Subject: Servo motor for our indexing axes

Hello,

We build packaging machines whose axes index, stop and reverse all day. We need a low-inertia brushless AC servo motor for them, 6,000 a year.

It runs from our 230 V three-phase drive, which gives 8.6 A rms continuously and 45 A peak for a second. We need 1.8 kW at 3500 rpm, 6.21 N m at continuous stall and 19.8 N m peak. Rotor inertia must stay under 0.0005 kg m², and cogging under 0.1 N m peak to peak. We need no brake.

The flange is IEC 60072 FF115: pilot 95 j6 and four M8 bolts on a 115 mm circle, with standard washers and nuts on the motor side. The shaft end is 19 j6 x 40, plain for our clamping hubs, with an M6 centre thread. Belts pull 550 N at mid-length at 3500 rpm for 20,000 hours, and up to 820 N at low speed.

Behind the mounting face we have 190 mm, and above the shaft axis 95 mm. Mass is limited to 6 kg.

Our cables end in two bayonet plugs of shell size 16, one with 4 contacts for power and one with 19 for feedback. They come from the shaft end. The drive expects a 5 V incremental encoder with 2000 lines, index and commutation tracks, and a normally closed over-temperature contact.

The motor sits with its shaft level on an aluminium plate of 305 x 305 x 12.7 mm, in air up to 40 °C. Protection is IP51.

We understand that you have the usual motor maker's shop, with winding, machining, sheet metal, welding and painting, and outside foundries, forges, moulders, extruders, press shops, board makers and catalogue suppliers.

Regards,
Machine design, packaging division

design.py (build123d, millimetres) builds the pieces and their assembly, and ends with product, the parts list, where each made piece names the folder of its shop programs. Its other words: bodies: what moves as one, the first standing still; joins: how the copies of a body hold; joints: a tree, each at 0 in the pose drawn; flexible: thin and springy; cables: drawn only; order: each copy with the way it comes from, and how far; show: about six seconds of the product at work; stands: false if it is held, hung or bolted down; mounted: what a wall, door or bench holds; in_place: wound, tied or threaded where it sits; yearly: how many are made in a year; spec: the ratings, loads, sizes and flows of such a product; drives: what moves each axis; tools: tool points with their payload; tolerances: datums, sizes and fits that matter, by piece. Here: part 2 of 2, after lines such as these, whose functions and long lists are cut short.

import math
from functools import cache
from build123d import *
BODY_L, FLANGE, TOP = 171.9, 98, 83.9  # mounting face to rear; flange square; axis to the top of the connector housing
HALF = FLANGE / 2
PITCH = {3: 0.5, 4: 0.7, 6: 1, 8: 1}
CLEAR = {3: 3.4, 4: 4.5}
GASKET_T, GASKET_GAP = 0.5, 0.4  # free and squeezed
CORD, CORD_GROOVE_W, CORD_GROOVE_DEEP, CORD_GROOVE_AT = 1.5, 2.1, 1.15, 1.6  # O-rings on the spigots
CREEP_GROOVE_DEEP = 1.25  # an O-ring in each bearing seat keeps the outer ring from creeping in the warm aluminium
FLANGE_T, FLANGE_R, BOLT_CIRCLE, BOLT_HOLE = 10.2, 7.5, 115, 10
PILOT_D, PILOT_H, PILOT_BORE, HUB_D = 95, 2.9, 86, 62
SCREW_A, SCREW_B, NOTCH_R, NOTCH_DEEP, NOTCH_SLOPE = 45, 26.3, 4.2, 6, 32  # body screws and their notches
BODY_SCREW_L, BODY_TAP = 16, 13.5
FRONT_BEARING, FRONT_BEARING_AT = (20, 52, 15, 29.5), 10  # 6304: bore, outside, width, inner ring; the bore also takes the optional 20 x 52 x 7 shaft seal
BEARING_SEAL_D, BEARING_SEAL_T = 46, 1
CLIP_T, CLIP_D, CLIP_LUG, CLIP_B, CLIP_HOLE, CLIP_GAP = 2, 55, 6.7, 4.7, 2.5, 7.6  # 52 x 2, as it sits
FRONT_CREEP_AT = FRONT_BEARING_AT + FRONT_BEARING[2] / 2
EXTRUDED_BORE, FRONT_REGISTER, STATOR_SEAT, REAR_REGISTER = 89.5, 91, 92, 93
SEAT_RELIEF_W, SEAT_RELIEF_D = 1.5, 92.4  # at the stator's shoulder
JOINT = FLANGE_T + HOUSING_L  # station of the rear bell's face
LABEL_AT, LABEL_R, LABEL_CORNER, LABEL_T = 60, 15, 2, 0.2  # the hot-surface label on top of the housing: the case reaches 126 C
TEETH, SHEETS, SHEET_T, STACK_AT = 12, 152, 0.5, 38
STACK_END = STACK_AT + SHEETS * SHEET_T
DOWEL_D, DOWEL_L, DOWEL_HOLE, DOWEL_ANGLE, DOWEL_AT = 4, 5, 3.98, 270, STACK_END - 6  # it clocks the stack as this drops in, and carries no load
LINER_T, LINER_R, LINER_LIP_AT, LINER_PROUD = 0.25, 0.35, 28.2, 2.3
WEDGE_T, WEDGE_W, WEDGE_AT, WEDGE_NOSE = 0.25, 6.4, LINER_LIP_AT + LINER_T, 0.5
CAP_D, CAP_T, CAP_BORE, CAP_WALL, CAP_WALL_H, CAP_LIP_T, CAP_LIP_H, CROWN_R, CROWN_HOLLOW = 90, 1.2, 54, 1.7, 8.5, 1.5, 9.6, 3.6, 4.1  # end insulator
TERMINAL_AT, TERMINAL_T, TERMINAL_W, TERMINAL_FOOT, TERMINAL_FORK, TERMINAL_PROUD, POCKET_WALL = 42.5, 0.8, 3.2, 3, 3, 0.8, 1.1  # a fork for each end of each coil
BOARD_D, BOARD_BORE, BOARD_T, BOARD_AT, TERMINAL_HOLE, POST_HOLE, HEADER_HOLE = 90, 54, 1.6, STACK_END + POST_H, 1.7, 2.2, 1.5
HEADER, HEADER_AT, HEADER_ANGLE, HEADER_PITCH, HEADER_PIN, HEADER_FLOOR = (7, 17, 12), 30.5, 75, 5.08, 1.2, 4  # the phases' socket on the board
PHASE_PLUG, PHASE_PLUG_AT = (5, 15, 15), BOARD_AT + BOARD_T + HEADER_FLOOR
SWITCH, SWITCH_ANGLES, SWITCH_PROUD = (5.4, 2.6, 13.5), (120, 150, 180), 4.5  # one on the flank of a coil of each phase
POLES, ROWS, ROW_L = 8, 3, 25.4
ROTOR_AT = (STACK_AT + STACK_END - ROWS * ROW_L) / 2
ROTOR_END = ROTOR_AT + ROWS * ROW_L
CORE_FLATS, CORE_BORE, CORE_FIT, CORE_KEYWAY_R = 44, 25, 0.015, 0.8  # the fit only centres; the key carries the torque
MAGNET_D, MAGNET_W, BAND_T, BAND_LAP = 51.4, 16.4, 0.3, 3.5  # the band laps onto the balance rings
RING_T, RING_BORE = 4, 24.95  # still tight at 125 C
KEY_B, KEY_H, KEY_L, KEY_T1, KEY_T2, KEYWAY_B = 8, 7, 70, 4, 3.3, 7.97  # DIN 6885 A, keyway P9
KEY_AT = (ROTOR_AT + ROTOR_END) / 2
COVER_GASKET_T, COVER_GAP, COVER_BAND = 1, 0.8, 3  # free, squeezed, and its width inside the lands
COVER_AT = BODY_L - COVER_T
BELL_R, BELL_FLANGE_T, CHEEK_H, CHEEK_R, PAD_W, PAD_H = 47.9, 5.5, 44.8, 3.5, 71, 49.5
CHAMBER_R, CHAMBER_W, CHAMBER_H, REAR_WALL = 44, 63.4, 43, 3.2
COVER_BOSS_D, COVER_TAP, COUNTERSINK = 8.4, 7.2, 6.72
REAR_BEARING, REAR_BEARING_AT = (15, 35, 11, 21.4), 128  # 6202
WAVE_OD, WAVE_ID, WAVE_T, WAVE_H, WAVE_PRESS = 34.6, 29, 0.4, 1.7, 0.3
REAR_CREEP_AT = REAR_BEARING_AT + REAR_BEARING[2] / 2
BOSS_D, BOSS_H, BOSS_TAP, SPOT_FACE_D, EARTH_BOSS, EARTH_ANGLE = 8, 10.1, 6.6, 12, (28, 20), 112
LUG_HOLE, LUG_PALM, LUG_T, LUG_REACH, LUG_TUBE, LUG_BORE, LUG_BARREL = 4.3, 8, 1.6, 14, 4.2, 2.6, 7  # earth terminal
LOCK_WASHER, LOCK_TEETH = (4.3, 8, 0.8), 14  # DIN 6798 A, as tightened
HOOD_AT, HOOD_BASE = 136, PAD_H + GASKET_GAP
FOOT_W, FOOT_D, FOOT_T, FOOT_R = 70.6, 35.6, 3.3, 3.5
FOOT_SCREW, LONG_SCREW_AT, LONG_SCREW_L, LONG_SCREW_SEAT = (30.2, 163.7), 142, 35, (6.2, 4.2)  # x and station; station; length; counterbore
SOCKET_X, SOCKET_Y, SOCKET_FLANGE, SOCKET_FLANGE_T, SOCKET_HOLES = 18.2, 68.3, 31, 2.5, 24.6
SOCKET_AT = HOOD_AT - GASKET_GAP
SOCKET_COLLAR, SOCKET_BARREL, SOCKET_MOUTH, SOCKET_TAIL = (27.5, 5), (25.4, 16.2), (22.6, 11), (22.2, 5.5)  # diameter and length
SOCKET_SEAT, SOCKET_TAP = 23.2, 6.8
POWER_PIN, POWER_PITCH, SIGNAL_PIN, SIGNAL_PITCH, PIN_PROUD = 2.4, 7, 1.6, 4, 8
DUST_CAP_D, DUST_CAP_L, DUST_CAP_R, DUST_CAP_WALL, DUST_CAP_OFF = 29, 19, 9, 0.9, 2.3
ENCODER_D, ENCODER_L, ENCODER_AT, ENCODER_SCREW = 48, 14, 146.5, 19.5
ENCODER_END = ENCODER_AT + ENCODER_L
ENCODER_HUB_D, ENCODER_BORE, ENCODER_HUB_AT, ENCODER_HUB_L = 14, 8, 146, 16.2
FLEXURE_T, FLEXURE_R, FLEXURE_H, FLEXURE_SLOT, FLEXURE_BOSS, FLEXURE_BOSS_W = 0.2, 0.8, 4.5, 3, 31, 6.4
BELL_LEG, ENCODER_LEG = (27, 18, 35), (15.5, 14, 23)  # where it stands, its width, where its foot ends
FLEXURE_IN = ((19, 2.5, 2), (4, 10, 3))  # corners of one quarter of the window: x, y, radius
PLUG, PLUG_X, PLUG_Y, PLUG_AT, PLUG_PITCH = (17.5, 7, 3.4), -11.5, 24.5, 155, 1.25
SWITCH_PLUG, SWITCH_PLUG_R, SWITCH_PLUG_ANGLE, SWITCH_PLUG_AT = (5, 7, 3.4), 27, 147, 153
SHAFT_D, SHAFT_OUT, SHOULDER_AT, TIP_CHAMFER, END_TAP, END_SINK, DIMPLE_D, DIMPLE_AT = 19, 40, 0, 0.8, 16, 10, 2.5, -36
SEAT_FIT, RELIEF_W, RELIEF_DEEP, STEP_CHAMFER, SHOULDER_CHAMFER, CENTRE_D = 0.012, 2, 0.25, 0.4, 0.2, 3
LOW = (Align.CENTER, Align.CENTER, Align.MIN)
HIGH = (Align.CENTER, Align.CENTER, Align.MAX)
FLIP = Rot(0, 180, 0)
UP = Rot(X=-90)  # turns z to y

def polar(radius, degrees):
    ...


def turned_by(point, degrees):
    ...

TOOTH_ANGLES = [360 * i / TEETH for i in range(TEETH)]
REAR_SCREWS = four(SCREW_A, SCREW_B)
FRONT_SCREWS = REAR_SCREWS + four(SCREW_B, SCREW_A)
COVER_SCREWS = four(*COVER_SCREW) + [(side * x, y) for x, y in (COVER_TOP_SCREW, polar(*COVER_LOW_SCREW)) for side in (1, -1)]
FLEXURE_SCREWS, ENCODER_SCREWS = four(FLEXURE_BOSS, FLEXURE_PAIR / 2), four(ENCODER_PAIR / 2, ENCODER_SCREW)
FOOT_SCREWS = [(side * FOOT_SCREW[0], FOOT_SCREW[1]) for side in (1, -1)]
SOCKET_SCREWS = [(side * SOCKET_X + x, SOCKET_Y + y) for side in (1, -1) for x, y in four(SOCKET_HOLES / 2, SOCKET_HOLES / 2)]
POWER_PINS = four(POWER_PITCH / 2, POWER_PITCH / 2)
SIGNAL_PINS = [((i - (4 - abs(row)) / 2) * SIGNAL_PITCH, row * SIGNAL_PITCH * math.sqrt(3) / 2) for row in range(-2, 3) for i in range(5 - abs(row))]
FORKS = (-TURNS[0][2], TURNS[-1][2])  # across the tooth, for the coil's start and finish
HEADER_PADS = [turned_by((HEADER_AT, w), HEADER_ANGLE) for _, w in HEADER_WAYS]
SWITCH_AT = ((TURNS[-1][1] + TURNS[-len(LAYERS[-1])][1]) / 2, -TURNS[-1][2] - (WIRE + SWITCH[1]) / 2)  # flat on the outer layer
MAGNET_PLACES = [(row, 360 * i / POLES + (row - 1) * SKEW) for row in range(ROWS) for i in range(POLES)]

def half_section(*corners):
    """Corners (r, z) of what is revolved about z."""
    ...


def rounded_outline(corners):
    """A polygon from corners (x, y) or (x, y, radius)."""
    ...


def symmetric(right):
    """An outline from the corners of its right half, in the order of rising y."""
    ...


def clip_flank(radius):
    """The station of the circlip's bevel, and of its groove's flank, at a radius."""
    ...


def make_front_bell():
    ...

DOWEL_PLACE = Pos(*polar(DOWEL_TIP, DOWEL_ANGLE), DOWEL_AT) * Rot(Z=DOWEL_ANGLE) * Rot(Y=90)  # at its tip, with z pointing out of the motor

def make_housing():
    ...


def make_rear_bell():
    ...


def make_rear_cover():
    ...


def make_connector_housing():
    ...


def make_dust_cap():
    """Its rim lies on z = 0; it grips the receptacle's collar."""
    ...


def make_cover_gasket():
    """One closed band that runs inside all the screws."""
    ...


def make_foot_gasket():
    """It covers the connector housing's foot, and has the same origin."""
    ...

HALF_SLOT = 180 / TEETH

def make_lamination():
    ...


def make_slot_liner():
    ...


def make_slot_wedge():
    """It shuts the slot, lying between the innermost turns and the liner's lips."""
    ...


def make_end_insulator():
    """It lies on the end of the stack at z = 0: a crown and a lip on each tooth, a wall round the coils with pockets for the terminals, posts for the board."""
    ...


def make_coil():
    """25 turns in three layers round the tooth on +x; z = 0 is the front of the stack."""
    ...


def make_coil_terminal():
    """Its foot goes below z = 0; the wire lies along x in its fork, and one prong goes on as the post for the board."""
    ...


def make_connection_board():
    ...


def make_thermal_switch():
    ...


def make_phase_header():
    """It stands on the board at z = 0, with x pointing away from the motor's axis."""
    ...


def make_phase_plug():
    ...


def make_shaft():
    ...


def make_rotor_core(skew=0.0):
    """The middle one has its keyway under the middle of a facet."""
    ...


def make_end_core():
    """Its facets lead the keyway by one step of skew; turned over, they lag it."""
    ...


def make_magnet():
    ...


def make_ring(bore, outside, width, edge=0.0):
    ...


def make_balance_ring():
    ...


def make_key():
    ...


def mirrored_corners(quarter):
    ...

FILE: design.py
def flexure_plan(bell_end=BELL_LEG[2], encoder_end=ENCODER_LEG[2]):
    """The corners of its outline: a diamond with a tab at each point."""
    (x, across_x, _), (y, across_y, _) = BELL_LEG, ENCODER_LEG
    return mirrored_corners(((bell_end, across_x / 2, 2), (x - 2, across_x / 2, 2), (across_y / 2, y - 2, 1), (across_y / 2, encoder_end, 2)))


def folded_legs(at, end):
    """The section through two opposite legs and their feet."""
    t, inner, outer = FLEXURE_T, FLEXURE_R, FLEXURE_R + FLEXURE_T
    under = [(at + t, 0, outer), (at + t, FLEXURE_H - t, inner), (end + 1, FLEXURE_H - t)]
    return symmetric(under + [(end + 1, FLEXURE_H), (at, FLEXURE_H, outer), (at, t, inner)])


def make_flexure():
    """Stiff only about the axis: the legs to the bell give along x, those to the encoder along y, and the diamond along z. The slots let the encoder be timed."""
    with BuildPart() as flexure:
        for plane, (at, across, end) in ((Plane.XZ, BELL_LEG), (Plane.YZ, ENCODER_LEG)):
            with BuildSketch(plane):
                add(folded_legs(at, end))
            extrude(amount=across / 2, both=True)
        Box(2 * (BELL_LEG[0] - FLEXURE_R), 2 * (ENCODER_LEG[0] - FLEXURE_R), FLEXURE_T, align=LOW)
        with BuildSketch():
            add(rounded_outline(flexure_plan()))
            add(rounded_outline(mirrored_corners(FLEXURE_IN)), mode=Mode.SUBTRACT)
            with Locations(*FLEXURE_SCREWS):
                SlotCenterToCenter(FLEXURE_SLOT, CLEAR[3], rotation=90, mode=Mode.SUBTRACT)
            with Locations(*ENCODER_SCREWS):
                Circle(CLEAR[3] / 2, mode=Mode.SUBTRACT)
        extrude(amount=FLEXURE_H, mode=Mode.INTERSECT)
    return flexure.part


def plug_body(size):
    with BuildPart() as body:
        Box(*size, align=(Align.CENTER, Align.MIN, Align.CENTER))
        with Locations((-size[0] / 4, 0, size[2] / 2)):  # the key
            Box(1.2, size[1], 1.2, align=(Align.CENTER, Align.MIN, Align.CENTER))
    return body.part


# Each plug leaves its socket along its own y: the feedback plug upward, the switches' plug rearward.
PLUG_PLACE = Pos(PLUG_X, PLUG_Y, PLUG_AT)
SWITCH_PLUG_PLACE = Pos(*polar(SWITCH_PLUG_R, SWITCH_PLUG_ANGLE), SWITCH_PLUG_AT) * Rot(Z=SWITCH_PLUG_ANGLE + 90) * Rot(X=90)
PLUG_WAYS = [(i - 6) * PLUG_PITCH for i in range(13)]
SWITCH_WAYS = [-PLUG_PITCH, PLUG_PITCH]


def make_encoder():
    with BuildPart() as encoder:
        Cylinder(ENCODER_D / 2, ENCODER_L, align=LOW)
        chamfer(encoder.faces().sort_by(Axis.Z)[-1].edges(), 0.3)
        Hole(ENCODER_HUB_D / 2 + 0.03)
        for place, size, deep in ((PLUG_PLACE, PLUG, 15), (SWITCH_PLUG_PLACE, SWITCH_PLUG, 7)):  # the sockets
            with Locations(Pos(Z=-ENCODER_AT) * place):
                with Locations((0, size[1] - 2.5)):
                    Box(size[0] + 2.4, deep, size[2] + 3.6, align=(Align.CENTER, Align.MAX, Align.CENTER))
                add(plug_body(size), mode=Mode.SUBTRACT)
        with Locations((0, 0, ENCODER_L)), Locations(*ENCODER_SCREWS):
            Cylinder(1.5, 5, align=HIGH, mode=Mode.SUBTRACT)
    return encoder.part


def make_plug(size, ways):
    with BuildPart() as plug:
        add(plug_body(size))
        with Locations(*[Pos(x, size[1], 0) * Rot(X=-90) for x in ways]):
            Cylinder(0.5, 2, align=HIGH, mode=Mode.SUBTRACT)
    return plug.part


# ---------------------------------------------------------------- bought parts
def make_receptacle(pins, pin_d):
    """Its flange stands on z = 0, and the plug comes from +z."""
    mouth = SOCKET_FLANGE_T + SOCKET_BARREL[1]
    with BuildPart() as receptacle:
        with BuildSketch():
            RectangleRounded(SOCKET_FLANGE, SOCKET_FLANGE, (SOCKET_FLANGE - SOCKET_HOLES) / 2)
            with GridLocations(SOCKET_HOLES, SOCKET_HOLES, 2, 2):
                Circle(1.6, mode=Mode.SUBTRACT)
        extrude(amount=SOCKET_FLANGE_T)
        for d, length in (SOCKET_COLLAR, SOCKET_BARREL):
            Cylinder(d / 2, SOCKET_FLANGE_T + length, align=LOW)
            chamfer(receptacle.faces().sort_by(Axis.Z)[-1].edges(), 0.5)
        Cylinder(SOCKET_TAIL[0] / 2, SOCKET_TAIL[1], align=HIGH)
        with Locations((0, 0, mouth - 4)), PolarLocations(SOCKET_BARREL[0] / 2, 3, 90):  # bayonet pins
            Cylinder(1, 2.2, rotation=(0, 90, 0))
        with Locations((0, 0, mouth)):
            Cylinder(SOCKET_MOUTH[0] / 2, SOCKET_MOUTH[1], align=HIGH, mode=Mode.SUBTRACT)
            for angle, width in ((90, 3.2), (-10, 1.6), (-60, 1.6), (-130, 1.6), (-190, 1.6)):  # keyways
                with Locations(Rot(Z=angle) * Pos(SOCKET_MOUTH[0] / 2, 0)):
                    Box(1.2, width, SOCKET_MOUTH[1], align=HIGH, mode=Mode.SUBTRACT)
        with Locations(*pins):
            Hole(pin_d / 2)
    return receptacle.part


def make_contact(d):
    """A crimp pin."""
    with BuildPart() as contact:
        with Locations((0, 0, -SOCKET_TAIL[1])):
            Cylinder(d / 2, SOCKET_TAIL[1] + SOCKET_FLANGE_T + SOCKET_BARREL[1] - SOCKET_MOUTH[1] + PIN_PROUD, align=LOW)
        chamfer(contact.faces().sort_by(Axis.Z)[-1].edges(), d / 4)
    return contact.part


def make_receptacle_gasket():
    with BuildPart() as gasket:
        with BuildSketch():
            RectangleRounded(SOCKET_FLANGE, SOCKET_FLANGE, (SOCKET_FLANGE - SOCKET_HOLES) / 2)
            Circle(SOCKET_SEAT / 2, mode=Mode.SUBTRACT)
            with GridLocations(SOCKET_HOLES, SOCKET_HOLES, 2, 2):
                Circle(1.6, mode=Mode.SUBTRACT)
        extrude(amount=GASKET_T)
    return gasket.part


def raceway(bearing, radius):
    with BuildPart() as way, Locations((0, 0, bearing[2] / 2)):
        Torus(bearing[3] / 2 + bearing[2] / 4 - 0.6, radius)
    return way.part


def make_inner_ring(bearing):
    with BuildPart() as ring:
        add(make_ring(bearing[0], bearing[3], bearing[2], 0.5))
        add(raceway(bearing, bearing[2] / 4 + 0.02), mode=Mode.SUBTRACT)
    return ring.part


def make_outer_ring(bearing, seal_d=0):
    with BuildPart() as ring:
        add([make_ring(bearing[3] + 0.06, bearing[1], bearing[2], 0.5), raceway(bearing, bearing[2] / 4)])
        if seal_d:
            with Locations((0, 0, 0), Pos(Z=bearing[2]) * FLIP):
                Cylinder(seal_d / 2, BEARING_SEAL_T + 0.2, align=LOW, mode=Mode.SUBTRACT)
    return ring.part


def make_circlip():
    outer, bore = CLIP_D / 2, FRONT_BEARING[1] / 2
    reach, across = outer - CLIP_LUG + CLIP_HOLE, CLIP_GAP / 2 + CLIP_HOLE
    turn = math.asin(across / reach)
    with BuildPart() as ring:
        with BuildSketch() as flat:
            Circle(outer + CLIP_B)
            with Locations((0, -0.2 * CLIP_B)):
                Circle(outer - 0.8 * CLIP_B, mode=Mode.SUBTRACT)
            with Locations(Rot(Z=math.degrees(turn))), Locations((-CLIP_GAP / 4, -outer)):
                Rectangle(2 * CLIP_HOLE + CLIP_GAP / 2, 2 * CLIP_LUG)
            mirror(about=Plane.YZ)
            Circle(outer, mode=Mode.INTERSECT)
            Rectangle(CLIP_GAP, 2 * outer, align=(Align.CENTER, Align.MAX), mode=Mode.SUBTRACT)
            fillet(flat.vertices(), 0.2 * CLIP_B)
            with Locations(*[(side * across, -reach * math.cos(turn)) for side in (-1, 1)]):
                Circle(CLIP_HOLE / 2, mode=Mode.SUBTRACT)
        extrude(amount=CLIP_T)
        revolve(half_section((bore, 0), (outer + 1, 0), (outer + 1, clip_flank(outer + 1) - clip_flank(bore))), Axis.Z, mode=Mode.SUBTRACT)
    return ring.part


def make_wave_washer():
    """Drawn a little into its seat; it is 3.1 high when free and pushes with 60 N."""
    wave = (WAVE_H + WAVE_PRESS - WAVE_T) / 2
    rims = [Edge.make_spline([(*polar(d / 2, a), wave + wave * math.cos(math.radians(3 * a))) for a in range(0, 360, 10)], periodic=True) for d in (WAVE_ID, WAVE_OD)]
    with BuildPart() as washer:
        extrude(Face.make_surface_from_curves(*rims), amount=WAVE_T, dir=(0, 0, 1))
    return washer.part


def make_o_ring(bore):
    with BuildPart() as ring:
        Torus((bore + CORD) / 2, CORD / 2)
    return ring.part


def make_screw(head, d, length):
    """head: "cap" (ISO 4762), "button" (ISO 7380) or "countersunk" (ISO 10642)."""
    across, high, key = {("cap", 3): (5.5, 3, 2.5), ("cap", 4): (7, 4, 3), ("button", 3): (5.7, 1.65, 2), ("countersunk", 3): (COUNTERSINK, 0, 2)}[head, d]
    r, tip = across / 2, 0.12 * d
    top = {"cap": [(d / 2, 0), (r, 0), (r, 0.9 * high), (r - 0.1 * high, high)],
           "button": [(d / 2, 0), (r, 0), (r, 0.25), (0.9 * r, 0.7), (0.7 * r, 1.3), (0.47 * r, high)],
           "countersunk": [(d / 2, d / 2 - r), (r, 0)]}[head]
    with BuildPart() as screw:
        revolve(half_section((0, -length), (d / 2 - tip, -length), (d / 2, tip - length), *top, (0, high)), Axis.Z)
        with BuildSketch(Plane.XY.offset(high)):
            RegularPolygon(key / 2, 6, major_radius=False)
        extrude(amount=-0.55 * (high or 2), mode=Mode.SUBTRACT)
    return screw.part


def make_dowel():
    with BuildPart() as dowel:
        Cylinder(DOWEL_D / 2, DOWEL_L, align=LOW)
        chamfer(dowel.edges().filter_by(GeomType.CIRCLE), DOWEL_D / 10)
    return dowel.part


def make_lock_washer():
    with BuildPart() as washer:
        add(make_ring(*LOCK_WASHER))
        with PolarLocations(LOCK_WASHER[1] / 2, LOCK_TEETH):
            Box(1.6, 0.3, LOCK_WASHER[2], align=LOW, mode=Mode.SUBTRACT)
    return washer.part


def make_encoder_nut():
    with BuildPart() as nut:
        with BuildSketch():
            RegularPolygon(6.5, 6, major_radius=False)
        extrude(amount=4)
        revolve(half_section((4, 0), (6.5, 0), (7.6, 0.8), (7.6, 3.2), (6.5, 4), (4, 4)), Axis.Z, mode=Mode.INTERSECT)
    return nut.part


def make_warning_label():
    """A triangle that lies on z = 0, with one point toward -y."""
    with BuildPart() as label:
        with BuildSketch() as triangle:
            RegularPolygon(LABEL_R, 3, rotation=-90)
            fillet(triangle.vertices(), LABEL_CORNER)
        extrude(amount=LABEL_T)
    return label.part


def make_earth_terminal():
    """Its palm lies on z = 0, and the wire leaves along +x."""
    with BuildPart() as lug:
        with BuildSketch():
            Circle(LUG_PALM / 2)
            Rectangle(LUG_PALM / 2 + 0.2, LUG_PALM, align=(Align.MIN, Align.CENTER))
            Circle(LUG_HOLE / 2, mode=Mode.SUBTRACT)
        extrude(amount=LUG_T)
        with BuildSketch(Plane.YZ.offset(LUG_PALM / 2)), Locations((0, LUG_T / 2)):
            RectangleRounded(LUG_PALM, LUG_T, 0.2 * LUG_T)
        with BuildSketch(Plane.YZ.offset(LUG_REACH - LUG_BARREL)), Locations((0, LUG_TUBE / 2)):
            RectangleRounded(LUG_TUBE, LUG_TUBE, LUG_TUBE / 2 - 0.02)
        loft()
        with BuildSketch(Plane.YZ.offset(LUG_REACH - LUG_BARREL)), Locations((0, LUG_TUBE / 2)):
            Circle(LUG_TUBE / 2)
            Circle(LUG_BORE / 2, mode=Mode.SUBTRACT)
        extrude(amount=LUG_BARREL)
    return lug.part


# ---------------------------------------------------------------- the motor, lying on its side with the shaft toward -y
MOTOR = Location(Plane((0, 0, HALF), x_dir=(-1, 0, 0), z_dir=(0, 1, 0)))
FRONT_CORD, REAR_CORD = 88, 90  # bores of the O-rings
FRONT_CREEP_CORD, REAR_CREEP_CORD = [bearing[1] + 2 * (CREEP_GROOVE_DEEP - CORD) for bearing in (FRONT_BEARING, REAR_BEARING)]
CORD_AT = CORD_GROOVE_AT + CORD_GROOVE_W / 2
GASKET_SINK = (GASKET_T - GASKET_GAP) / 2


def at(station, x=0.0, y=0.0):
    return MOTOR * Pos(x, y, station)


def point(x, y, station):
    return [round(v, 3) for v in at(station, x, y).position]


if __name__ == "__main__":
    lamination, insulator, liner, wedge, coil, dowel = make_lamination(), make_end_insulator(), make_slot_liner(), make_slot_wedge(), make_coil(), make_dowel()
    terminal, switch, end_core, magnet, balance_ring = make_coil_terminal(), make_thermal_switch(), make_end_core(), make_magnet(), make_balance_ring()
    body_screw, small_screw, short_screw, cover_screw = make_screw("cap", 4, BODY_SCREW_L), make_screw("button", 3, 8), make_screw("button", 3, 4), make_screw("countersunk", 3, 10)
    flexure_screw, foot_screw, bearing_seal = make_screw("button", 3, 6), make_screw("button", 3, 10), make_ring(FRONT_BEARING[3] + 0.06, BEARING_SEAL_D, BEARING_SEAL_T)
    power_contact, signal_contact, socket_gasket, dust_cap = make_contact(POWER_PIN), make_contact(SIGNAL_PIN), make_receptacle_gasket(), make_dust_cap()
    power, feedback = at(SOCKET_AT, SOCKET_X, SOCKET_Y) * FLIP, at(SOCKET_AT, -SOCKET_X, SOCKET_Y) * FLIP
    assembly = Compound(children=[
        at(0) * make_front_bell(),  # Front bell-1
        at(FLANGE_T) * make_housing(),  # Housing-1
        at(JOINT) * make_rear_bell(),  # Rear bell-1
        at(COVER_AT) * make_rear_cover(),  # Rear cover-1
        at(COVER_AT - (COVER_GAP + COVER_GASKET_T) / 2) * make_cover_gasket(),  # Cover gasket-1
        Pos(0, HOOD_AT, HALF + HOOD_BASE) * make_connector_housing(),  # Connector housing-1
        Pos(0, HOOD_AT, HALF + PAD_H - GASKET_SINK) * make_foot_gasket(),  # Foot gasket-1
        at(FLANGE_T + CORD_AT) * make_o_ring(FRONT_CORD),  # Front O-ring-1
        at(JOINT - CORD_AT) * make_o_ring(REAR_CORD),  # Rear O-ring-1
        at(FRONT_CREEP_AT) * make_o_ring(FRONT_CREEP_CORD),  # Front seat O-ring-1
        at(REAR_CREEP_AT) * make_o_ring(REAR_CREEP_CORD),  # Rear seat O-ring-1
        *[at(NOTCH_DEEP, *p) * FLIP * body_screw for p in FRONT_SCREWS],  # Body screw
        *[at(JOINT + BELL_FLANGE_T, *p) * body_screw for p in REAR_SCREWS],  # Body screw
        *[at(BODY_L, *p) * cover_screw for p in COVER_SCREWS],  # Cover screw
        *[at(STACK_AT + i * SHEET_T) * lamination for i in range(SHEETS)],  # Lamination
        *[at(STACK_AT - LINER_PROUD) * Rot(Z=a + HALF_SLOT) * liner for a in TOOTH_ANGLES],  # Slot liner
        *[at((STACK_AT + STACK_END) / 2) * Rot(Z=a + HALF_SLOT) * Pos(X=WEDGE_AT) * Rot(Y=90) * wedge for a in TOOTH_ANGLES],  # Slot wedge
        MOTOR * DOWEL_PLACE * dowel,  # Stator dowel-1
        at(STACK_AT) * FLIP * insulator,  # End insulator-1
        at(STACK_END) * insulator,  # End insulator-2
        *[at(STACK_AT) * Rot(Z=a) * coil for a in TOOTH_ANGLES],  # Coil
        *[at(STACK_END + CAP_WALL_H) * Rot(Z=a) * Pos(TERMINAL_AT, w) * terminal for a in TOOTH_ANGLES for w in FORKS],  # Coil terminal
        at(BOARD_AT) * make_connection_board(),  # Connection board-1
        at(BOARD_AT + BOARD_T) * Rot(Z=HEADER_ANGLE) * Pos(X=HEADER_AT) * make_phase_header(),  # Phase header-1
        at(PHASE_PLUG_AT) * Rot(Z=HEADER_ANGLE) * Pos(X=HEADER_AT) * make_phase_plug(),  # Phase plug-1
        *[at(STACK_END + SWITCH_PROUD) * Rot(Z=a) * Pos(*SWITCH_AT) * switch for a in SWITCH_ANGLES],  # Thermal switch
        at(0) * make_shaft(),  # Shaft-1
        at(KEY_AT, 0, CORE_BORE / 2 - KEY_T1) * UP * Rot(Z=90) * make_key(),  # Rotor key-1
        at(ROTOR_AT + ROW_L) * FLIP * end_core,  # End core-1
        at(ROTOR_AT + ROW_L) * make_rotor_core(),  # Rotor core-1
        at(ROTOR_END - ROW_L) * end_core,  # End core-2
        *[at(ROTOR_AT + row * ROW_L) * Rot(Z=angle) * magnet for row, angle in MAGNET_PLACES],  # Magnet
        at(ROTOR_AT - BAND_LAP) * make_ring(MAGNET_D, MAGNET_D + 2 * BAND_T, ROWS * ROW_L + 2 * BAND_LAP),  # Rotor band-1
        *[at(z) * balance_ring for z in (ROTOR_AT - RING_T, ROTOR_END)],  # Balance ring
        at(FRONT_BEARING_AT) * make_inner_ring(FRONT_BEARING),  # Front bearing inner ring-1
        at(FRONT_BEARING_AT) * make_outer_ring(FRONT_BEARING, BEARING_SEAL_D),  # Front bearing outer ring-1
        *[at(FRONT_BEARING_AT + z) * bearing_seal for z in (0.2, FRONT_BEARING[2] - BEARING_SEAL_T - 0.2)],  # Front bearing seal
        at(FRONT_BEARING_AT - CLIP_T) * Rot(Z=135) * make_circlip(),  # Circlip-1
        at(REAR_BEARING_AT) * make_inner_ring(REAR_BEARING),  # Rear bearing inner ring-1
        at(REAR_BEARING_AT) * make_outer_ring(REAR_BEARING),  # Rear bearing outer ring-1
        at(REAR_BEARING_AT + REAR_BEARING[2]) * make_wave_washer(),  # Wave washer-1
        at(ENCODER_AT) * make_encoder(),  # Encoder-1
        at(ENCODER_HUB_AT) * make_ring(ENCODER_BORE, ENCODER_HUB_D, ENCODER_HUB_L, 0.3),  # Encoder hub-1
        at(ENCODER_HUB_AT + ENCODER_HUB_L) * make_encoder_nut(),  # Encoder nut-1
        MOTOR * PLUG_PLACE * make_plug(PLUG, PLUG_WAYS),  # Encoder plug-1
        MOTOR * SWITCH_PLUG_PLACE * make_plug(SWITCH_PLUG, SWITCH_WAYS),  # Switch plug-1
        at(ENCODER_END + FLEXURE_H) * FLIP * make_flexure(),  # Flexure-1
        *[at(ENCODER_END + FLEXURE_T, *p) * short_screw for p in ENCODER_SCREWS],  # Encoder screw
        *[at(ENCODER_END + FLEXURE_T, *p) * flexure_screw for p in FLEXURE_SCREWS],  # Flexure screw
        at(JOINT + BOSS_H, *EARTH_BOSS) * Rot(Z=EARTH_ANGLE) * make_earth_terminal(),  # Earth terminal-1
        at(JOINT + BOSS_H + LUG_T, *EARTH_BOSS) * make_lock_washer(),  # Earth washer-1
        at(JOINT + BOSS_H + LUG_T + LOCK_WASHER[2], *EARTH_BOSS) * make_screw("cap", 4, 8),  # Earth screw-1
        power * make_receptacle(POWER_PINS, POWER_PIN),  # Power receptacle-1
        feedback * make_receptacle(SIGNAL_PINS, SIGNAL_PIN),  # Feedback receptacle-1
        *[power * Pos(*p) * power_contact for p in POWER_PINS],  # Power contact
        *[feedback * Pos(*p) * signal_contact for p in SIGNAL_PINS],  # Signal contact
        *[place * Pos(Z=-GASKET_GAP - GASKET_SINK) * socket_gasket for place in (power, feedback)],  # Receptacle gasket
        *[at(SOCKET_AT - SOCKET_FLANGE_T, *p) * FLIP * small_screw for p in SOCKET_SCREWS],  # Receptacle screw
        *[at(z, x, HOOD_BASE + FOOT_T) * UP * foot_screw for x, z in FOOT_SCREWS],  # Foot screw
        at(LONG_SCREW_AT, 0, TOP - LONG_SCREW_SEAT[1]) * UP * make_screw("cap", 3, LONG_SCREW_L),  # Long screw-1
        *[place * Pos(Z=SOCKET_FLANGE_T + DUST_CAP_OFF) * dust_cap for place in (power, feedback)],  # Dust cap
        at(LABEL_AT, 0, HALF) * UP * make_warning_label(),  # Warning label-1
    ])


def copies(name, count, first=1):
    return [f"{name}-{i}" for i in range(first, first + count)]


def lead(d, colour, *way):
    """A wire through (x, y, station), each with its direction in the motor's axes."""
    return {"d": d, "finish": f"{colour} plastic", "through": [["frame", point(*p), [-u[0], u[2], u[1]]] for p, u in way]}


REARWARD, FORWARD, UPWARD = (0, 0, 1), (0, 0, -1), (0, 1, 0)
PHASE_D, SIGNAL_D, PHASE_BEND, SIGNAL_BEND = 2.2, 0.85, 7.6, 3.6  # 1.5 and 0.14 mm2, in fluoropolymer
PIN_TAILS, PAST_WALL = SOCKET_AT + SOCKET_TAIL[1], JOINT + REAR_WALL + 0.7


def to_power_pin(pin, bend=PHASE_BEND):
    """Forward into a contact, from below."""
    x, y = SOCKET_X - pin[0], SOCKET_Y + pin[1]
    return [((x, y - bend, PIN_TAILS + bend), UPWARD), ((x, y, PIN_TAILS), FORWARD)]


def to_signal_pin(pin):
    x, y, bend = -SOCKET_X - pin[0], SOCKET_Y + pin[1], 9.5 + 0.4 * pin[1]
    return [((x, PAD_H + 3, PIN_TAILS + bend), UPWARD), ((x, y - SIGNAL_BEND, PIN_TAILS + bend), UPWARD), ((x, y, PIN_TAILS + bend - SIGNAL_BEND), FORWARD), ((x, y, PIN_TAILS), FORWARD)]


def phase_lead(pad, pin, colour):
    """Rearward out of the plug and up through the pad's window: a bow that gives as the plug is pushed in or drawn."""
    back, into_pin = PHASE_PLUG_AT + PHASE_PLUG[2], to_power_pin(pin, PHASE_BEND + 4.5 * (pin[1] > 0))
    lean = (Vector(into_pin[0][0][:2]) - Vector(pad)).normalized()
    turned = (pad[0] + PHASE_BEND * lean.X, pad[1] + PHASE_BEND * lean.Y, back + PHASE_BEND)
    return lead(PHASE_D, colour, ((*pad, back), REARWARD), (turned, (lean.X, lean.Y, 0)), *into_pin)


def earth_lead(pin):
    along = polar(1, EARTH_ANGLE)
    mouth = (EARTH_BOSS[0] + LUG_REACH * along[0], EARTH_BOSS[1] + LUG_REACH * along[1], JOINT + BOSS_H + LUG_TUBE / 2)
    return lead(PHASE_D, "green", (mouth, (*along, 0)), ((SOCKET_X - pin[0], CHAMBER_H, mouth[2]), UPWARD), *to_power_pin(pin))


def spot(radius, angle, station):
    return (*polar(radius, angle), station)


def out_of_switch(tooth, side):
    """Rearward out of the inner (-1) or outer (1) end of a thermal switch, and inward between the coils' ends."""
    end, slot = STACK_END + SWITCH_PROUD, tooth - HALF_SLOT
    radius, w = SWITCH_AT[0] + side * PLUG_PITCH, SWITCH_AT[1]
    return [((*turned_by((radius, w), tooth), end), REARWARD), (spot(radius - SIGNAL_BEND, slot, end + SIGNAL_BEND + 1.6 + side), (*polar(-1, slot), 0))]


def switch_link(tooth, after):
    """From one thermal switch to the next, over the inner turns of the coil between them."""
    back = [(p, tuple(-v for v in way)) for p, way in out_of_switch(after, 1)[::-1]]
    return lead(SIGNAL_D, "white", *out_of_switch(tooth, -1), (spot(BOARD_BORE / 2 - 1.5, tooth, BOARD_AT - 3.5), (*polar(1, tooth + 90), 0)), *back)


def switch_lead(tooth, side, way):
    """From the first or last thermal switch through the board's bore and the bell's window, and in a loop into the plug."""
    angle, back = SWITCH_PLUG_ANGLE + math.degrees(way / SWITCH_PLUG_R), SWITCH_PLUG_AT + SWITCH_PLUG[1]
    outside = SWITCH_PLUG_R + 2 * SIGNAL_BEND
    return lead(SIGNAL_D, "white", *out_of_switch(tooth, side), (spot(BOARD_BORE / 2 - 2, tooth - HALF_SLOT, BOARD_AT + 2), REARWARD),
                (spot(outside, angle, PAST_WALL + 10), REARWARD), (spot(outside, angle, back), REARWARD),
                (spot(outside - SIGNAL_BEND, angle, back + SIGNAL_BEND), (*polar(-1, angle), 0)), (spot(SWITCH_PLUG_R, angle, back), FORWARD))


FEEDBACK_COLOURS = ("white", "white", "black", "white", "pink", "brown", "blue", "orange", "red", "black", "brown", "grey", "purple")  # green and yellow are kept for earth
FEEDBACK_PINS = sorted([p for p in SIGNAL_PINS if p[0] < 1.6 * SIGNAL_PITCH and p[1] < SIGNAL_PITCH], key=lambda p: p[0])[:len(PLUG_WAYS)][::-1]

# The drive stands in its own cabinet; fuses, stopping, current limit and torque-off are its work. All leads end at the two receptacles.
# The connector housing is wired on the bench. Its tails end in two plugs and a ring terminal, which drop through the pad's window and are fitted from the rear.
# Motor rail: three phases from the drive, 230 V, 8.6 A rms at stall, 45 A peak for a second; power receptacle (30 A) A, B, C, three 1.5 mm2 leads,
#   keyed plug and header (16 A), connection board, coil terminals, four coils in series a phase, star point on the board.
# Earth: D is bonded to the power receptacle's shell, and its 1.5 mm2 lead is screwed to the rear bell. Housing, front bell, cover and connector housing
#   are screwed metal on metal, on joint faces and lands that are masked from paint.
# Encoder rail: 5 V, 0.2 A from the drive on feedback K, L; A, B and index return as pairs on A to F, commutation on T, U, V;
#   eleven 0.14 mm2 wires to the keyed plug on the encoder.
# Thermal switches: one on each phase, normally closed and in series, to the drive's 24 V input on feedback R, S;
#   their keyed plug goes into the encoder, which passes them on to two more ways of its own plug.
# There is no brake and no fan. The lettered contacts lie where their wires reach best, not as in the inserts' catalogue
cables = [
    *[phase_lead(pad, POWER_PINS[pin], colour) for pad, pin, colour in zip(HEADER_PADS, (1, 0, 3), ("brown", "black", "blue"))],
    earth_lead(POWER_PINS[2]),
    *[lead(SIGNAL_D, colour, ((PLUG_X + way, PLUG_Y + PLUG[1], PLUG_AT), UPWARD), *to_signal_pin(pin)) for colour, way, pin in zip(FEEDBACK_COLOURS, PLUG_WAYS, FEEDBACK_PINS)],
    switch_lead(SWITCH_ANGLES[0], 1, SWITCH_WAYS[0]),
    *[switch_link(tooth, after) for tooth, after in zip(SWITCH_ANGLES, SWITCH_ANGLES[1:])],
    switch_lead(SWITCH_ANGLES[-1], -1, SWITCH_WAYS[1]),
]

LAMINATIONS, COILS, MAGNETS, CORES = copies("Lamination", SHEETS), copies("Coil", TEETH), copies("Magnet", POLES * ROWS), ["End core-1", "Rotor core-1", "End core-2"]
WEDGES, TERMINALS, SWITCHES = copies("Slot wedge", TEETH), copies("Coil terminal", 2 * TEETH), copies("Thermal switch", len(SWITCH_ANGLES))
LINERS, RINGS, CONTACTS = copies("Slot liner", TEETH), copies("Balance ring", 2), copies("Power contact", len(POWER_PINS)) + copies("Signal contact", len(SIGNAL_PINS))

FRONT_BEARING_NAME = "ball bearing 6304-2RS, 20 x 52 x 15, C3, high-temperature grease"
ENCODER_NAME = "optical incremental encoder 48 mm, hollow shaft 8, 2000 lines, index and 8-pole commutation, with a socket for the motor's thermal switches, 120 C, 5 V 0.2 A"
POWER_NAME = "bayonet receptacle, shell size 16, 4 crimp pins, earth pin bonded to the shell, conductive black zinc-nickel, 600 V 30 A"
FEEDBACK_NAME = "bayonet receptacle, shell size 16, 19 crimp pins, conductive black zinc-nickel, 250 V 5 A"
BEHIND, BEFORE, ABOVE = [0, 1, 0], [0, -1, 0], [0, 0, 1]


def put(names, way, travel):
    return {"put": [names] if isinstance(names, str) else names, "from": way, "travel": travel}


def sealing_screw(standard, length, grams):
    """For the M3 holes that open into the motor; the ring under the head lies in its own groove"""
    return {"bought": f"sealing screw {standard} M3 x {length}, FKM O-ring under the head, locking patch", "material": "steel", "finish": "blackened steel", "grams": grams,
            "threads": [{"male": True, "d": 3, "pitch": PITCH[3], "from": [0, 0, 0], "to": [0, 0, -length]}]}


def fit(d, z, size):
    """The tolerance of the round face of diameter d at z, on its size as drawn."""
    return {"at": [d / 2, 0, z], "size": size}


def outward(angle):
    x, y = polar(1, angle)
    return [round(-x, 6), 0, round(y, 6)]


product = {
    "name": "Low-inertia AC servo motor, 115 mm bolt circle, 1.8 kW",
    "yearly": 6000,
    "pieces": {
        "Front bell": {"folder": "front_bell", "material": "aluminium A380", "finish": "aluminium"},
        "Housing": {"folder": "housing", "material": "aluminium 6063-T6", "finish": "black paint"},
        "Rear bell": {"folder": "rear_bell", "material": "aluminium A380", "finish": "black paint"},
        "Rear cover": {"folder": "rear_cover", "material": "aluminium A380", "finish": "black paint"},
        "Connector housing": {"folder": "connector_housing", "material": "aluminium A380", "finish": "black paint"},
        "Cover gasket": {"folder": "cover_gasket", "material": "rubber FKM", "finish": "black rubber"},
        "Foot gasket": {"folder": "foot_gasket", "material": "rubber FKM", "finish": "black rubber"},
        "Dust cap": {"folder": "dust_cap", "material": "TPE", "finish": "#e2202c plastic"},
        "Lamination": {"folder": "lamination", "material": "electrical steel M400-50A", "finish": "dark grey steel"},
        "Slot liner": {"folder": "slot_liner", "material": "card", "finish": "#e8dcb8 plastic"},  # aramid paper
        "Slot wedge": {"folder": "slot_wedge", "material": "card", "finish": "#e8dcb8 plastic"},  # aramid paper
        "End insulator": {"folder": "end_insulator", "material": "PPS-GF40", "finish": "#3a3028 plastic"},
        "Coil": {"folder": "coil", "material": "copper", "finish": "copper", "flexible": True},  # enamelled, class 200; pliant as it is wound, rigid once varnished
        "Connection board": {"folder": "connection_board", "material": "FR4", "finish": "green plastic"},
        "Shaft": {"folder": "shaft", "material": "steel C45", "finish": "bright steel"},
        "Rotor core": {"folder": "rotor_core", "material": "sintered steel", "finish": "steel"},  # soft magnetic iron with 0.45 % phosphorus, MPIF FY-4500
        "End core": {"folder": "end_core", "material": "sintered steel", "finish": "steel"},
        "Balance ring": {"folder": "balance_ring", "material": "aluminium 6061-T6", "finish": "aluminium"},
        "Flexure": {"folder": "flexure", "material": "stainless spring steel 301", "finish": "stainless steel", "flexible": True},
        "Magnet": {"bought": "rotor magnet NdFeB N42SH, loaf 16.4 x 3.7 x 25.4, coated", "material": "neodymium", "finish": "nickel", "grams": 10.1},
        "Rotor band": {"bought": "glass banding tape 0.3, resin impregnated, class 200", "material": "glass fibre", "finish": "#c9b56a plastic", "grams": 7.7},
        "Rotor key": {"bought": "parallel key DIN6885 A 8 x 7 x 70, steel C45", "material": "steel C45", "finish": "bright steel", "grams": 30},
        "Front bearing inner ring": {"bought": FRONT_BEARING_NAME, "material": "bearing steel 100Cr6", "finish": "bright steel", "grams": 38},
        "Front bearing outer ring": {"bought": FRONT_BEARING_NAME, "material": "bearing steel 100Cr6", "finish": "bright steel", "grams": 104},  # with balls and cage
        "Front bearing seal": {"bought": FRONT_BEARING_NAME, "material": "rubber FKM", "finish": "black rubber", "grams": 2},
        "Rear bearing inner ring": {"bought": "BEARING 6202"},  # sealed, C3, with high-temperature grease
        "Rear bearing outer ring": {"bought": "BEARING 6202"},
        "Circlip": {"bought": "bevelled bore circlip 52 x 2, for a groove of 56 with a 15 degree flank", "material": "spring steel", "finish": "blackened spring steel", "grams": 8.3, "flexible": True},
        "Wave washer": {"bought": "wave spring washer for bearing 6202, 34.6 x 29 x 0.4, 60 N", "material": "spring steel", "finish": "bright steel", "grams": 0.878, "flexible": True},
        "Front O-ring": {"bought": f"ORING {FRONT_CORD}x{CORD}", "material": "rubber FKM"},
        "Rear O-ring": {"bought": f"ORING {REAR_CORD}x{CORD}", "material": "rubber FKM"},
        "Front seat O-ring": {"bought": f"ORING {FRONT_CREEP_CORD}x{CORD}", "material": "rubber FKM"},
        "Rear seat O-ring": {"bought": f"ORING {REAR_CREEP_CORD}x{CORD}", "material": "rubber FKM"},
        "Thermal switch": {"bought": "bimetal thermal switch 155 C, normally closed, 250 V 2.5 A, sleeved, one of a wired set of three", "material": "steel", "finish": "white plastic", "grams": 0.7},
        "Coil terminal": {"bought": "fork terminal for magnet wire to 1.1, barbed foot, solder post 1 x 0.8, tinned, 15 A", "material": "brass", "finish": "tin", "grams": 0.14},
        "Phase header": {"bought": "shrouded board header, 3 ways, 5.08 pitch, keyed, PA46 150 C, 400 V 16 A", "material": "PA6-GF30", "finish": "white plastic", "grams": 1.6},
        "Phase plug": {"bought": "keyed crimp plug with latch, 3 ways, 5.08 pitch, PA46 150 C, 400 V 16 A", "material": "PA6-GF30", "finish": "white plastic", "grams": 2},
        "Switch plug": {"bought": "keyed crimp plug, 2 ways, 2.5 pitch, PA46 150 C, 50 V 1 A", "material": "PA6-GF30", "finish": "white plastic", "grams": 0.2},
        "Encoder": {"bought": ENCODER_NAME, "material": "aluminium", "finish": "grey plastic", "grams": 65,
                    "threads": [{"male": False, "d": 3, "pitch": 0.5, "from": [*p, ENCODER_L], "to": [*p, ENCODER_L - 5]} for p in ENCODER_SCREWS]},
        "Encoder hub": {"bought": ENCODER_NAME, "material": "stainless steel 303", "finish": "stainless steel", "grams": 15},
        "Encoder plug": {"bought": "keyed crimp plug, 13 ways, 1.25 pitch, PA46 150 C, 50 V 1 A", "material": "PA6-GF30", "finish": "white plastic", "grams": 0.5},
        "Encoder nut": {"bought": "ISO4035 M8x1"},
        "Power receptacle": {"bought": POWER_NAME, "material": "zinc", "finish": "blackened zinc", "grams": 34},
        "Power contact": {"bought": POWER_NAME, "material": "brass", "finish": "gold", "grams": 0.8},
        "Feedback receptacle": {"bought": FEEDBACK_NAME, "material": "zinc", "finish": "blackened zinc", "grams": 34},
        "Signal contact": {"bought": FEEDBACK_NAME, "material": "brass", "finish": "gold", "grams": 0.2},
        "Receptacle gasket": {"bought": "flange gasket for receptacles of shell size 16, 0.5 thick", "material": "rubber FKM", "finish": "black rubber", "grams": 0.6},
        "Earth terminal": {"bought": "bare ring terminal 2.5 mm2, M4", "material": "copper, tinned", "finish": "tin", "grams": 1.2},
        "Earth washer": {"bought": "serrated lock washer DIN 6798 A 4.3 x 8", "material": "spring steel", "finish": "zinc steel", "grams": 0.15},
        "Stator dowel": {"bought": f"ISO2338 {DOWEL_D}x{DOWEL_L}", "finish": "blackened steel"},
        "Warning label": {"bought": "hot-surface warning label ISO 7010 W017, printed aluminium foil, self-adhesive, 150 C", "material": "aluminium", "finish": "#f2c200 plastic", "grams": 0.15},
        # body, cover, flexure and encoder screws and the encoder's nut go in with thread locker, which is no piece here
        "Body screw": {"bought": f"ISO4762 M4x{BODY_SCREW_L}", "finish": "blackened steel"},
        "Earth screw": {"bought": "ISO4762 M4x8"},
        "Long screw": sealing_screw("ISO 4762", LONG_SCREW_L, 2.4),
        "Cover screw": {"bought": "ISO10642 M3x10", "finish": "blackened steel"},
        "Receptacle screw": sealing_screw("ISO 7380", 8, 0.65),
        "Foot screw": sealing_screw("ISO 7380", 10, 0.75),
        "Flexure screw": {"bought": "ISO7380 M3x6"},
        "Encoder screw": {"bought": "ISO7380 M3x4"},
    },
    "bodies": {
        "frame": ["Front bell-1"],
        "rotor": ["Shaft-1", "Rotor key-1", *CORES, *MAGNETS, "Rotor band-1", *RINGS, "Front bearing inner ring-1", "Rear bearing inner ring-1", "Encoder hub-1", "Encoder nut-1"],
    },
    "joins": [
        *[[a, b, "glue"] for a, b in zip(LAMINATIONS, LAMINATIONS[1:])],  # bonding varnish, baked under pressure
        *[[sheet, "Housing-1", "press"] for sheet in LAMINATIONS[round(SEAT_RELIEF_W / SHEET_T):]],  # shrunk on
        ["Stator dowel-1", "Housing-1", "press"],
        *[[coil, cap, "glue"] for coil in COILS for cap in copies("End insulator", 2)],  # impregnating resin
        *[[terminal, "End insulator-2", "press"] for terminal in TERMINALS],
        *[[terminal, COILS[i // 2], "solder"] for i, terminal in enumerate(TERMINALS)],  # the wire is stripped by laser where it lies in the fork
        *[[part, "Connection board-1", "solder"] for part in [*TERMINALS, "Phase header-1"]],
        *[[paper, coil, "glue"] for papers in (LINERS, WEDGES) for paper, coil in zip(papers, COILS)],  # impregnating resin
        *[[switch, COILS[TOOTH_ANGLES.index(a)], "glue"] for switch, a in zip(SWITCHES, SWITCH_ANGLES)],  # impregnating resin
        *[[part, "Shaft-1", "press"] for part in [*CORES, *RINGS, "Rotor key-1", "Front bearing inner ring-1", "Rear bearing inner ring-1"]],  # cores and rings go on warm
        *[[magnet, CORES[i // POLES], "glue"] for i, magnet in enumerate(MAGNETS)],
        *[["Rotor band-1", part, "glue"] for part in MAGNETS + RINGS],
        ["Front bearing outer ring-1", "Front bell-1", "press"],
        *[[plug, "Encoder-1", "press"] for plug in ("Encoder plug-1", "Switch plug-1")],  # held by their contacts and friction locks
        ["Phase plug-1", "Phase header-1", "press"],  # held by its contacts and latch
        ["Dust cap-1", "Power receptacle-1", "press"],
        ["Dust cap-2", "Feedback receptacle-1", "press"],
        ["Warning label-1", "Housing-1", "glue"],  # its own adhesive
    ],
    "joints": [{"name": "shaft", "type": "hinge", "on": "frame", "moves": "rotor", "at": point(0, 0, FRONT_BEARING_AT), "axis": BEFORE}],
    "drives": [{"joint": "shaft", "by": ["Coil-1", "Magnet-1"], "rated": 6.21, "peak": 19.8, "speed": 3500 * 6, "brake": False}],
    "tools": [{"on": "Shaft-1", "at": point(0, 0, -SHAFT_OUT / 2), "payload_kg": 56}],  # it lifts nothing: this is the rated 550 N across the middle of the shaft's end
    "cables": cables,
    "order": [
        {"group": "board", "steps": [{"put": ["Connection board-1"]}, put("Phase header-1", BEHIND, 10)]},
        {"group": "stator", "steps": [
            {"put": LAMINATIONS[:1]},
            *[put(sheet, BEHIND, 5) for sheet in LAMINATIONS[1:]],
            put("End insulator-1", BEFORE, 10),
            put("End insulator-2", BEHIND, 10),
            put(TERMINALS, BEHIND, 10),
            put(LINERS, BEHIND, 100),
            {"put": COILS, "in_place": "wound"},
            put(WEDGES, BEHIND, 100),
            put(SWITCHES, BEHIND, 30),
            put("@board", BEHIND, 10),
        ]},
        {"group": "front end", "steps": [
            {"put": ["Front bell-1"]},
            put("Front seat O-ring-1", BEFORE, 25),
            put(["Front bearing outer ring-1", "Front bearing inner ring-1", *copies("Front bearing seal", 2)], BEFORE, 30),
            put("Circlip-1", BEFORE, 15),
            put("Front O-ring-1", BEHIND, 20),
        ]},
        {"group": "rotor", "steps": [
            {"put": ["Shaft-1"]},
            put("Balance ring-1", BEHIND, 140),
            put("Rotor key-1", ABOVE, 20),
            *[put(core, BEHIND, 135) for core in CORES],
            *[put(magnet, outward(angle), 10) for magnet, (_, angle) in zip(MAGNETS, MAGNET_PLACES)],
            put("Balance ring-2", BEHIND, 60),
            {"put": ["Rotor band-1"], "in_place": "wound"},
            put(["Rear bearing inner ring-1", "Rear bearing outer ring-1"], BEHIND, 45),
            put("@front end", BEFORE, 70),
        ]},
        {"group": "rear end", "steps": [{"put": ["Rear bell-1"]}, put("Rear O-ring-1", BEFORE, 15), put("Wave washer-1", BEFORE, 20), put("Rear seat O-ring-1", BEFORE, 15)]},
        {"group": "encoder", "steps": [{"put": ["Encoder-1", "Encoder hub-1"]}, put("Flexure-1", BEHIND, 10), put(copies("Encoder screw", len(ENCODER_SCREWS)), BEHIND, 15)]},
        {"group": "connectors", "steps": [
            {"put": ["Connector housing-1"]},
            put(copies("Receptacle gasket", 2), BEFORE, 10),
            put(["Power receptacle-1", "Feedback receptacle-1", *CONTACTS], BEFORE, 15),  # each goes in with its contacts and their tails of wire already clipped in
            put(copies("Receptacle screw", 8), BEFORE, 25),
        ]},
        {"put": ["Housing-1"]},
        put("Stator dowel-1", outward(DOWEL_ANGLE), 10),
        put("@stator", BEHIND, 125),
        put("@rotor", BEFORE, 165),
        put(copies("Body screw", 8), BEFORE, 30),
        put("@rear end", BEHIND, 45),
        put(copies("Body screw", 4, 9), BEHIND, 45),
        put("@encoder", BEHIND, 30),
        put("Encoder nut-1", BEHIND, 10),
        put(copies("Flexure screw", len(FLEXURE_SCREWS)), BEHIND, 30),
        put("Switch plug-1", BEHIND, 15),
        put("Foot gasket-1", ABOVE, 10),
        put("@connectors", ABOVE, 20),
        put([*copies("Foot screw", 2), "Long screw-1"], ABOVE, 45),
        put("Earth terminal-1", BEHIND, 25),
        put("Earth washer-1", BEHIND, 25),
        put("Earth screw-1", BEHIND, 30),
        put("Phase plug-1", BEHIND, 40),
        {"put": ["Encoder plug-1"], "path": [[0, 0, 6], [0, 20, 0]]},
        put("Cover gasket-1", BEHIND, 10),
        put("Rear cover-1", BEHIND, 10),
        put(copies("Cover screw", len(COVER_SCREWS)), BEHIND, 15),
        put(copies("Dust cap", 2), BEFORE, 25),
        put("Warning label-1", ABOVE, 10),
    ],
    "show": [
        {"move": {"shaft": 90}, "seconds": 0.6},
        {"move": {"shaft": 180}, "seconds": 0.6},
        {"move": {"shaft": 360}, "seconds": 0.8},
        {"move": {"shaft": 0}, "seconds": 1},
        {"move": {"shaft": 1440}, "seconds": 3, "steady": True},
    ],
    "tolerances": {  # the fits that grip by friction, and the j6 of shaft end and pilot
        "Housing": {"features": [fit(STATOR_SEAT, KEY_AT - FLANGE_T, "JS6")]},
        "Shaft": {"features": [fit(SHAFT_D, -SHAFT_OUT / 2, [-0.004, 0.009]), fit(FRONT_BEARING[0] + SEAT_FIT, FRONT_CREEP_AT, "js5"),
                               fit(CORE_BORE + CORE_FIT, KEY_AT, "js5"), fit(REAR_BEARING[0] + SEAT_FIT, REAR_CREEP_AT, "js5")]},
        **{core: {"features": [fit(CORE_BORE, ROW_L / 2, "JS5")]} for core in ("Rotor core", "End core")},
        "Balance ring": {"features": [fit(RING_BORE, RING_T / 2, "H7")]},
        "Front bell": {"features": [fit(PILOT_D, -PILOT_H / 2, [-0.009, 0.013])]},
    },
    "stands": False,
    "mounted": ["Front bell-1"],
    "spec": {
        "size": [FLANGE, BODY_L + SHAFT_OUT, HALF + TOP], "grams": 5100, "volts": 230, "watts": 1800, "ip": 51,
        "mates": [["Front bell-1", f"PCD {BOLT_CIRCLE}"], ["Shaft-1", "M6"]],
        "loads": [{"on": "Shaft-1", "newtons": 820, "way": [0, 0, -1], "at": point(0, 0, -SHAFT_OUT / 2)}, {"joint": "shaft", "newton_metres": 19.8}],
    },
}
